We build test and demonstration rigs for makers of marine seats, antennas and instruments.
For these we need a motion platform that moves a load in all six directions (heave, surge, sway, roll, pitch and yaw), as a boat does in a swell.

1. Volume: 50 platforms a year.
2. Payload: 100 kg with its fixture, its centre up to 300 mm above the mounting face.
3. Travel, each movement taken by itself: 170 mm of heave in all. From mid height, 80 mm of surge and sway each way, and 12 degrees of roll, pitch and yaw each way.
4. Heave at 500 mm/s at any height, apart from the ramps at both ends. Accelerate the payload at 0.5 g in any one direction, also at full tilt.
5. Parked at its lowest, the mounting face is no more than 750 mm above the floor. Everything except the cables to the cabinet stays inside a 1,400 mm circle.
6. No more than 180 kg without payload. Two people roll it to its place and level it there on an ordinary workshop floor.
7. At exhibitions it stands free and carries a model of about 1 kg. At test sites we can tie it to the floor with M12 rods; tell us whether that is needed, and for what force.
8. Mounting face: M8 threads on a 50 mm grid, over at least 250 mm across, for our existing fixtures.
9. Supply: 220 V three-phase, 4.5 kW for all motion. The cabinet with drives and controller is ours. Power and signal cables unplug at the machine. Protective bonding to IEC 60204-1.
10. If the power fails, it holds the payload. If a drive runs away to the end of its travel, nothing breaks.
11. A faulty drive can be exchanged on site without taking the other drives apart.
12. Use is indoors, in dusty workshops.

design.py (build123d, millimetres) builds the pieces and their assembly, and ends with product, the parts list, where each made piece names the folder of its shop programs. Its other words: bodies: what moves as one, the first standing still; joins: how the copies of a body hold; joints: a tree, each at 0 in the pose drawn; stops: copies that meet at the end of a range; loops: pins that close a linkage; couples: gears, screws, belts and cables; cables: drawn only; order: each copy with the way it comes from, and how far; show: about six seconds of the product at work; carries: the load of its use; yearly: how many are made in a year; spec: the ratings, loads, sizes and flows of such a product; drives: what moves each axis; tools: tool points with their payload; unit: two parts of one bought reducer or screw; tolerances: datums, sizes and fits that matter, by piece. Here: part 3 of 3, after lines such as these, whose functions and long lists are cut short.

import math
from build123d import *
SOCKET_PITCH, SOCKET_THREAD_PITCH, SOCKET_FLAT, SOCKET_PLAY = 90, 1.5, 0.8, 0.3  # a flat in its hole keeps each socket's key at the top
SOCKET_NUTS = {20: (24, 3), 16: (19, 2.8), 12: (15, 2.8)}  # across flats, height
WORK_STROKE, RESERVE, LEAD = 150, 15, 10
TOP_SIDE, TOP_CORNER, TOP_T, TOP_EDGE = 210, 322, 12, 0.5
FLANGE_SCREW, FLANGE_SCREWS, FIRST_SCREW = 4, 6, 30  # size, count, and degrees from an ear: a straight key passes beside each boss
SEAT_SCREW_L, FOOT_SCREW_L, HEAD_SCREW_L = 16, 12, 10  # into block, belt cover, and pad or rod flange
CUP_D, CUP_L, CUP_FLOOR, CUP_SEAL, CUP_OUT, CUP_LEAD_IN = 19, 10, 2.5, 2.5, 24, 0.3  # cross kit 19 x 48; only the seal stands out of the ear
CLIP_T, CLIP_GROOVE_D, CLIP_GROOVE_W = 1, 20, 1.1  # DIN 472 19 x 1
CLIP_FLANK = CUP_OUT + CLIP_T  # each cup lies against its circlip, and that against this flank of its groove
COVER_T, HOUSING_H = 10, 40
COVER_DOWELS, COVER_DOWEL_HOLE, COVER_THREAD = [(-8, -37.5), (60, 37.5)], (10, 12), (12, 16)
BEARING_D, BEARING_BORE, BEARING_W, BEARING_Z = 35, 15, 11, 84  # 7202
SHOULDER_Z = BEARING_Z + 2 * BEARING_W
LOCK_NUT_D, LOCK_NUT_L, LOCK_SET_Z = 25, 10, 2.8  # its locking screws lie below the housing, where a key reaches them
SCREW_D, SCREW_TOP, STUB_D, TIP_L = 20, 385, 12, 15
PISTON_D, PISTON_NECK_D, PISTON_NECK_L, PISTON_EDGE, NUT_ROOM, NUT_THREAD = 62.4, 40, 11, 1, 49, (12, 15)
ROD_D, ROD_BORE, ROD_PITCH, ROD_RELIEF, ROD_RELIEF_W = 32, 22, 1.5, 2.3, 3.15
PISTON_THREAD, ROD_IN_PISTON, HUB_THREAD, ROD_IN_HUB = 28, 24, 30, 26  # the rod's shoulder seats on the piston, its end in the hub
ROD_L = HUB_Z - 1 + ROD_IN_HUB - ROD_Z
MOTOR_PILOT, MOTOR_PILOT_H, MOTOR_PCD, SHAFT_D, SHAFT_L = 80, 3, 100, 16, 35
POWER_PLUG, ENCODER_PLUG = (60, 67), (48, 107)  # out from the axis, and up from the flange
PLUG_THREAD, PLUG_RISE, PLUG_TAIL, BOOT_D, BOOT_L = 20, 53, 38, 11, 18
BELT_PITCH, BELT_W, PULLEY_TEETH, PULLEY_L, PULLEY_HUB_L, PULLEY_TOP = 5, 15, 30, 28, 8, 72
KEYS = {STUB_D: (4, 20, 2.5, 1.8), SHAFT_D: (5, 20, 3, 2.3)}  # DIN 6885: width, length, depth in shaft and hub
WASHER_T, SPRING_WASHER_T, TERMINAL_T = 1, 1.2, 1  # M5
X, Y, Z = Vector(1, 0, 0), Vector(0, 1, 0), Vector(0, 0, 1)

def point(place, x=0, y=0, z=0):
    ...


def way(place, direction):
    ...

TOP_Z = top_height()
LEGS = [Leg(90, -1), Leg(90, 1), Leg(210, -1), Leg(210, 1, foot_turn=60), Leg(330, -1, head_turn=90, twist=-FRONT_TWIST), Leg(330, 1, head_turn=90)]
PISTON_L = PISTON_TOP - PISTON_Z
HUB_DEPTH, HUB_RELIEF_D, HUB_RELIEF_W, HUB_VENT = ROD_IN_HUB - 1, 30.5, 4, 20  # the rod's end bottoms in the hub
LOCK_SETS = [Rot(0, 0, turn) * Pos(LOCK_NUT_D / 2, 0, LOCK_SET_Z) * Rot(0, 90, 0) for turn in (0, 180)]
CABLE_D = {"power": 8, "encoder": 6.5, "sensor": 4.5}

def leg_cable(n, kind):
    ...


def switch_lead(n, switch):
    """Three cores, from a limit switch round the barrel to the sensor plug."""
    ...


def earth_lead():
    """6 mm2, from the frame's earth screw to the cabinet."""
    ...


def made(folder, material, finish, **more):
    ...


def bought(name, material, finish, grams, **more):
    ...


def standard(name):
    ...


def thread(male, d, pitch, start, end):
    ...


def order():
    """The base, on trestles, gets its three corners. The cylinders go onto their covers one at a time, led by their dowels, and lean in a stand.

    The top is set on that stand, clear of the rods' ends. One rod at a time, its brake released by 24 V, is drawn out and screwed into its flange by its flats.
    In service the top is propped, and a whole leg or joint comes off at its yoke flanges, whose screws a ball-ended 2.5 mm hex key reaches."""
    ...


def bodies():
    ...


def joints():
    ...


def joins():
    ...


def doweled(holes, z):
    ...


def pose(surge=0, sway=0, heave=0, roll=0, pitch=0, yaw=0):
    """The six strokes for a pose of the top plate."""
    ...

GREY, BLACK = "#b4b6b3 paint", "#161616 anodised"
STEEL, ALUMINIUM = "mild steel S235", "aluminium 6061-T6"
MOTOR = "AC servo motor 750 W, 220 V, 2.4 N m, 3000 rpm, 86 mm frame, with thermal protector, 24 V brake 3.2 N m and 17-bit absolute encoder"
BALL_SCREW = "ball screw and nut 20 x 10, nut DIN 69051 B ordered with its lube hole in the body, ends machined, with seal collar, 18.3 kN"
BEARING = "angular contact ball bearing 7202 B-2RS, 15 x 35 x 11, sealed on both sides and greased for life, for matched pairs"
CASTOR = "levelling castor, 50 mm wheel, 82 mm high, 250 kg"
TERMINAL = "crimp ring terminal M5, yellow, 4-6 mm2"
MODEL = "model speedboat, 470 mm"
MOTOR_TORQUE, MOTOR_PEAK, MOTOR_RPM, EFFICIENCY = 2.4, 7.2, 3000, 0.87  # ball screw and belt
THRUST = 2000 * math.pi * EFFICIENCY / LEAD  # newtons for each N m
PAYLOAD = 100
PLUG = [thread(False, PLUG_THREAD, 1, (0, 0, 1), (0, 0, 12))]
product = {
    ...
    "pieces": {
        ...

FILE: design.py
        "Barrel": made("barrel", "aluminium 6063-T6", "aluminium"),
        "Front cap": made("front_cap", ALUMINIUM, BLACK),
        "Rod bush": made("rod_bush", "phosphor bronze", "bronze"),
        "Tip bush": made("tip_bush", "acetal (POM)", "white plastic"),
        "Rear bumper": made("rear_bumper", "TPU", "#c8882a plastic"),  # polyurethane, 95 Shore A
        "Front bumper": made("front_bumper", "TPU", "#c8882a plastic"),
        "Piston": made("piston", ALUMINIUM, "aluminium", threads=[thread(False, PISTON_THREAD, ROD_PITCH, (0, 0, NUT_ROOM), (0, 0, PISTON_L))]),
        "Rod": made("rod", "steel C45", "chrome", threads=[thread(True, d, ROD_PITCH, (0, 0, a), (0, 0, b)) for d, a, b in ((PISTON_THREAD, 0, ROD_IN_PISTON - ROD_RELIEF_W), (HUB_THREAD, ROD_L - ROD_IN_HUB + ROD_RELIEF_W, ROD_L))]),
        "Rod flange": made("rod_flange", "stainless steel 304", "stainless steel", threads=[thread(False, HUB_THREAD, ROD_PITCH, (0, 0, 0), (0, 0, HUB_DEPTH - HUB_RELIEF_W))]),
        "Servo motor": bought(MOTOR, "aluminium", "black paint", 2600, threads=[thread(True, PLUG_THREAD, 1, (0, out, up), (0, out + 12, up)) for out, up in (POWER_PLUG, ENCODER_PLUG)]),
        "Motor rotor": bought(MOTOR, "steel", "bright steel", 900),
        "Rating plate": bought(MOTOR, "aluminium", "white paint", 0.7),
        "Power plug": bought("keyed circular elbow plug, 6 poles, 250 V 13 A, for motor and brake", "aluminium", "#6a6c64 paint", 85, threads=PLUG),
        "Encoder plug": bought("keyed circular elbow plug, 10 poles, shielded, for the encoder", "aluminium", "#6a6c64 paint", 80, threads=PLUG),
        "Sensor plug": bought("in-line plug and socket M8, 4 poles, 24 V 3 A", "nylon", "white plastic", 12),
        "Limit switch": bought("magnetic limit switch for T-slots, drop-in, 24 V, PNP, normally closed, with three-core lead and clamp screw", "nylon", "black plastic", 2),
        **{name: bought(kind, "brass", "nickel", grams, threads=[thread(True, d, SOCKET_THREAD_PITCH, (0, 0, -8), (0, 0, 0))]) for name, kind, d, grams in (
            ("Power socket", "keyed panel socket M20 with cable clamp, 6 poles, 250 V 13 A", 20, 55), ("Encoder socket", "keyed panel socket M16 with cable clamp, 8 poles, shielded", 16, 35),
            ("Sensor socket", "keyed panel socket M12 with cable clamp, 4 poles, 24 V 4 A", 12, 20))},
        **{f"{name} panel nut": bought(f"hex lock nut M{d}x1.5, {SOCKET_NUTS[d][0]} across flats, {SOCKET_NUTS[d][1]} high", "brass", "nickel", grams,
                                       threads=[thread(False, d, SOCKET_THREAD_PITCH, (0, 0, 0), (0, 0, SOCKET_NUTS[d][1]))]) for name, d, grams in (("Large", 20, 5.3), ("Medium", 16, 3.2), ("Small", 12, 2.3))},
        **{name: bought(f"timing pulley HTD 5M, 30 teeth, 15 mm belt, bore {d}, keyway, {form}", "aluminium 6061", "aluminium", grams,
                        threads=[thread(False, 5, 0.8, (d / 2 + KEYS[d][3], 0, 4), (16.5, 0, 4)), thread(False, 5, 0.8, (0, d / 2, 4), (0, 16.5, 4))])
           for name, d, form, grams in (("Motor pulley", SHAFT_D, "no flanges", 85), ("Screw pulley", STUB_D, "two flanges", 97))},
        "Motor key": bought("parallel key DIN6885 A 5 x 5 x 20, steel C45", "steel C45", "bright steel", 3.7),
        "Screw key": bought("parallel key DIN6885 A 4 x 4 x 20, steel C45", "steel C45", "bright steel", 2.4),
        "Timing belt": bought("timing belt HTD 5M, 5 mm pitch, 15 wide, endless, 350 long, 70 teeth", "rubber", "black rubber", 18, flexible=True),
        "Ball screw": bought(BALL_SCREW, "bearing steel", "bright steel", 720, threads=[thread(True, BEARING_BORE, 1, (0, 0, PULLEY_TOP - SHOULDER_Z), (0, 0, 1 - 2 * BEARING_W))]),
        "Ball nut": bought(BALL_SCREW, "bearing steel", "grey steel", 400),
        "Bearing outer ring": bought(BEARING, "bearing steel", "bright steel", 22),
        "Bearing inner ring": bought(BEARING, "bearing steel", "bright steel", 23),
        "Lock nut": bought("precision slotted lock nut M15 x 1, 25 x 10, with two radial locking screws", "steel", "blackened steel", 21,
                           threads=[thread(False, BEARING_BORE, 1, (0, 0, 0), (0, 0, LOCK_NUT_L)), *[thread(False, 4, 0.7, point(place), point(place, z=-5)) for place in LOCK_SETS]]),
        "Locking screw": bought("brass-tipped locking screw M4 x 5, supplied with the lock nut", "steel, 45H", "blackened steel", 0.3, threads=[thread(True, 4, 0.7, (0, 0, 0), (0, 0, -5))]),
        "Piston seal": bought("piston seal 63 x 55.5 x 3.2, PTFE glide ring on an NBR energiser", "rubber NBR", "brown plastic", 3),
        "Shaft seal": bought("rotary shaft seal 20 x 30 x 5, type A, nbr", "rubber", "black rubber", 5),
        "Wiper": bought("rod wiper seal 32 x 40 x 5/7, metal-cased, polyurethane", "rubber", "black rubber", 7),
        "O-ring": {"bought": "ORING 60x2", "material": "rubber NBR", "finish": "black rubber"},
        "Guide strip": bought("piston guide tape 15 x 1.5, bronze-filled PTFE, cut to length", "PTFE", "brown plastic", 12, flexible=True),
        "Magnet ring": bought("piston magnet ring 62 x 54 x 5, rubber-bonded ferrite, split", "rubber", "black rubber", 13),
        "Cross": bought("cross of a universal joint kit 19 x 48, case-hardened and ground", "case-hardened steel", "grey steel", 47),
        "Needle bearing cup": bought("closed needle bearing cup of a universal joint kit 19 x 48, with lip seal, greased for life, 9.5 x 19 x 10", "case-hardened steel", GREY, 14),
        "Cup circlip": bought("bore circlip DIN 472 19 x 1, groove 20 x 1.1, graded 0.94 to 1.06 thick in steps of 0.02", "spring steel", GREY, 0.8, flexible=True),
        "Tip circlip": bought("shaft circlip DIN 471 12 x 1, groove 11.5 x 1.1", "spring steel", "blackened spring steel", 0.5, flexible=True),
        "Grease nipple": bought("drive-in grease nipple, DIN 71412 A head, shank 5 x 4", "zinc steel", "zinc steel", 2.6),
        "Breather": bought("breather vent plug M6, sintered bronze filter", "brass", "brass", 3, threads=[thread(True, 6, 1, (0, 0, -5), (0, 0, 0))]),
        "Hole plug": bought("snap-in hole plug for a 10 mm hole in a 2 mm wall, head 13", "nylon", "black plastic", 0.4),
        "Castor frame": bought(CASTOR, "aluminium", "#c9c6a8 paint", 520),
        "Castor wheel": bought(CASTOR, "nylon", "black plastic", 70),
        "Castor thumb wheel": bought(CASTOR, "nylon", "#b02a18 plastic", 30),
        "Castor pad": bought(CASTOR, "steel", "black rubber", 110),
        "Cable marker": bought("cable marker sleeve, wrap-round", "PVC", "yellow plastic", 1),
        "Cable tie": bought("cable tie 3.6 x 140, nylon, 180 N", "pa66", "natural white nylon", 0.7, flexible=True),
        "Boat hull": bought(MODEL, "ABS", "white plastic", 800, prop=True),
        "Boat windows": bought(MODEL, "ABS", "black plastic", 20, prop=True),
        "Boat wing": bought(MODEL, "ABS", "#1a5fb4 plastic", 20, prop=True),
        "Boat propeller": bought(MODEL, "ABS", "#14634a plastic", 2, prop=True),
        **{name: standard(f"ISO4762 {size}") for name, size in (
            ("Block screw", "M8x25"), ("Deck screw", "M8x25"), ("Castor screw", "M6x12"), ("Cover screw", "M5x20"), ("Heel screw", "M5x45"),
            ("Housing screw", "M8x60"), ("Motor screw", "M6x20"), ("Nut screw", "M6x20"), ("Cap screw", "M8x25"), ("Pad screw", "M6x16"), ("Earth screw", "M5x8"))},
        **{name: standard(f"ISO7380 M{FLANGE_SCREW}x{length}") for name, length in (("Seat screw", SEAT_SCREW_L), ("Foot screw", FOOT_SCREW_L), ("Head screw", HEAD_SCREW_L))},
        "Plate screw": bought("socket cap screw M5 x 12 with captive washer 10 x 1, DIN 6900", "steel", "zinc steel", 4, threads=[thread(True, 5, 0.8, (0, 0, 0), (0, 0, WASHER_T - 12))]),
        "Earth washer": standard("ISO7089 M5"),
        "Earth terminal": bought(TERMINAL, "copper, tinned", "tin", 1.3),
        "Earth terminal sleeve": bought(TERMINAL, "pvc", "yellow plastic", 0.19),
        "Earth spring washer": bought("spring lock washer M5, DIN 127 B, 5.1 x 9.2 x 1.2", "spring steel", "zinc steel", 0.4),
        "Tension screw": {"bought": "ISO10642 M4x16", "finish": "blackened steel"},
        "Retainer screw": standard("ISO10642 M4x12"),
        "Pulley set screw": standard("ISO4026 M5x6"),
        "Piston set screw": standard("ISO4026 M5x6"),
        "Hub set screw": {"bought": "ISO4026 M4x4", "finish": "blackened steel"},
        "Block dowel": {"bought": "ISO2338 8x20"},
        "Cover dowel": {"bought": "ISO2338 6x16"},
        "Pad dowel": {"bought": "ISO2338 6x16"},
    },
    "bodies": bodies(),
    # Both threads of each rod are tightened to 60 N m by its flats; a pin spanner in the vents holds the piston. Medium thread lock goes on them, and on every screw except the earth screw.
    "joins": joins(),
    "joints": joints(),  # the pins' ranges cover every mix of strokes from bumper to bumper; the controller permits no pose that bends a joint over 45 degrees
    # Legs 2 to 6 close on the platform, each in the two cups of its pad yoke.
    "loops": [{"between": [f"upper cross {n}", "platform"], "at": point(cup, z=CUP_OUT - CUP_L / 2), "axis": way(cup, Z)} for n, leg in enumerate(LEGS[1:], 2) for cup in leg.head.cups[:2]],
    # The rod isn't keyed: its joints take the nut's torque, and the controller allows for the 0.03 mm of stroke in each degree of twist. The ratio leaves that out
    "couples": [couple for n in range(1, 7) for couple in (
        {"follows": f"ball screw {n}", "drive": f"leg {n}.slide", "ratio": -360 / LEAD, "between": [f"Ball screw-{n}", f"Ball nut-{n}"], "unit": True},
        {"follows": f"motor {n}", "drive": f"ball screw {n}", "between": [f"Motor pulley-{n}", f"Screw pulley-{n}"], "belt": f"Timing belt-{n}"})],
    # From full speed the drive stops a loaded leg in 8 of the 13 mm between limit switch and bumper.
    # If the drive fails, a bumper takes the leg's 25 J in about 5 mm, at 12 kN or less: two thirds of what screw and bearings bear.
    "stops": [{"joint": f"leg {n}.slide", "at": at, "between": [f"{name}-{n}" for name in meeting]} for n in range(1, 7) for at, meeting in ((-RESERVE, ("Ball nut", "Rear bumper")), (WORK_STROKE + RESERVE, ("Piston", "Front bumper")))],
    "drives": [{"joint": f"leg {n}.slide", "by": [f"Servo motor-{n}", f"Motor rotor-{n}"], "rated": round(MOTOR_TORQUE * THRUST), "peak": round(MOTOR_PEAK * THRUST), "speed": MOTOR_RPM / 60 * LEAD, "brake": True} for n in range(1, 7)],
    # It stands free on its castors only with a display load. For work with a payload it is tied to the floor by its six anchor threads, for 5 kN a corner:
    "tools": [{"on": "Top plate-1", "at": [0, 0, TOP_Z + TOP_T], "payload_kg": PAYLOAD}],
    "carries": [{"on": ["Top plate-1"], "newtons": round(9.81 * PAYLOAD)}],
    # The cabinet is left out; its cables plug into the connector panel. For each of the six legs:
    #   220 V three-phase, from the leg's servo drive behind its 10 A breaker, 4 A rated and 12 A peak: power socket, power cable (4 x 0.75 mm2), power plug, motor.
    #   Earth: the fourth core of that cable, to the motor's case. The frame has a 6 mm2 conductor of its own, bolted to its earth screw and to the cabinet's earth bar, through no plug.
    #   24 V, 0.5 A, from the drive's brake output: a pair in the power cable (2 x 0.25 mm2), to the motor's brake.
    #   5 V, 0.15 A, from the drive's encoder port: encoder socket, encoder cable, encoder plug, absolute encoder. One more pair in it carries the motor's thermal protector.
    #   24 V, 0.05 A, from the cabinet's fused supply: sensor socket, sensor cable, sensor plug, two limit switches, back to the drive's limit inputs.
    #   The stop button on the cabinet opens a safety relay, for a category 1 stop: the drives ramp the plate down at 0.3 g, and after 0.4 s its delayed contacts drop the brakes and take the torque off.
    "cables": [leg_cable(n, kind) for n in range(6) for kind in CABLE_D] + [switch_lead(n, k) for n in range(6) for k in (0, 1)] + [earth_lead()],
    "order": order(),
    "tolerances": {"Belt cover": doweled(COVER_DOWELS, COVER_T / 2), "Belt housing": doweled(COVER_DOWELS, COVER_DOWEL_HOLE[0] / 2),
                   "Yoke": {"features": [{"at": [s * CLIP_FLANK, 0, -(CUP_D + CLIP_GROOVE_D) / 4], "place": 0.02} for s in (-1, 1)]}},
    "show": [{"move": pose(**step), "seconds": 0.8} for step in (
        {"heave": 180}, {"heave": 100, "roll": 14}, {"heave": 100, "pitch": 14}, {"heave": 100, "roll": -14, "yaw": 5}, {"heave": 100, "pitch": -14},
        {"heave": 100, "yaw": -15}, {"heave": 100, "surge": 80}, {"heave": 100, "sway": -80}, {})],
    "spec": {"grams": 150000, "volts": 220, "watts": 4500},
}
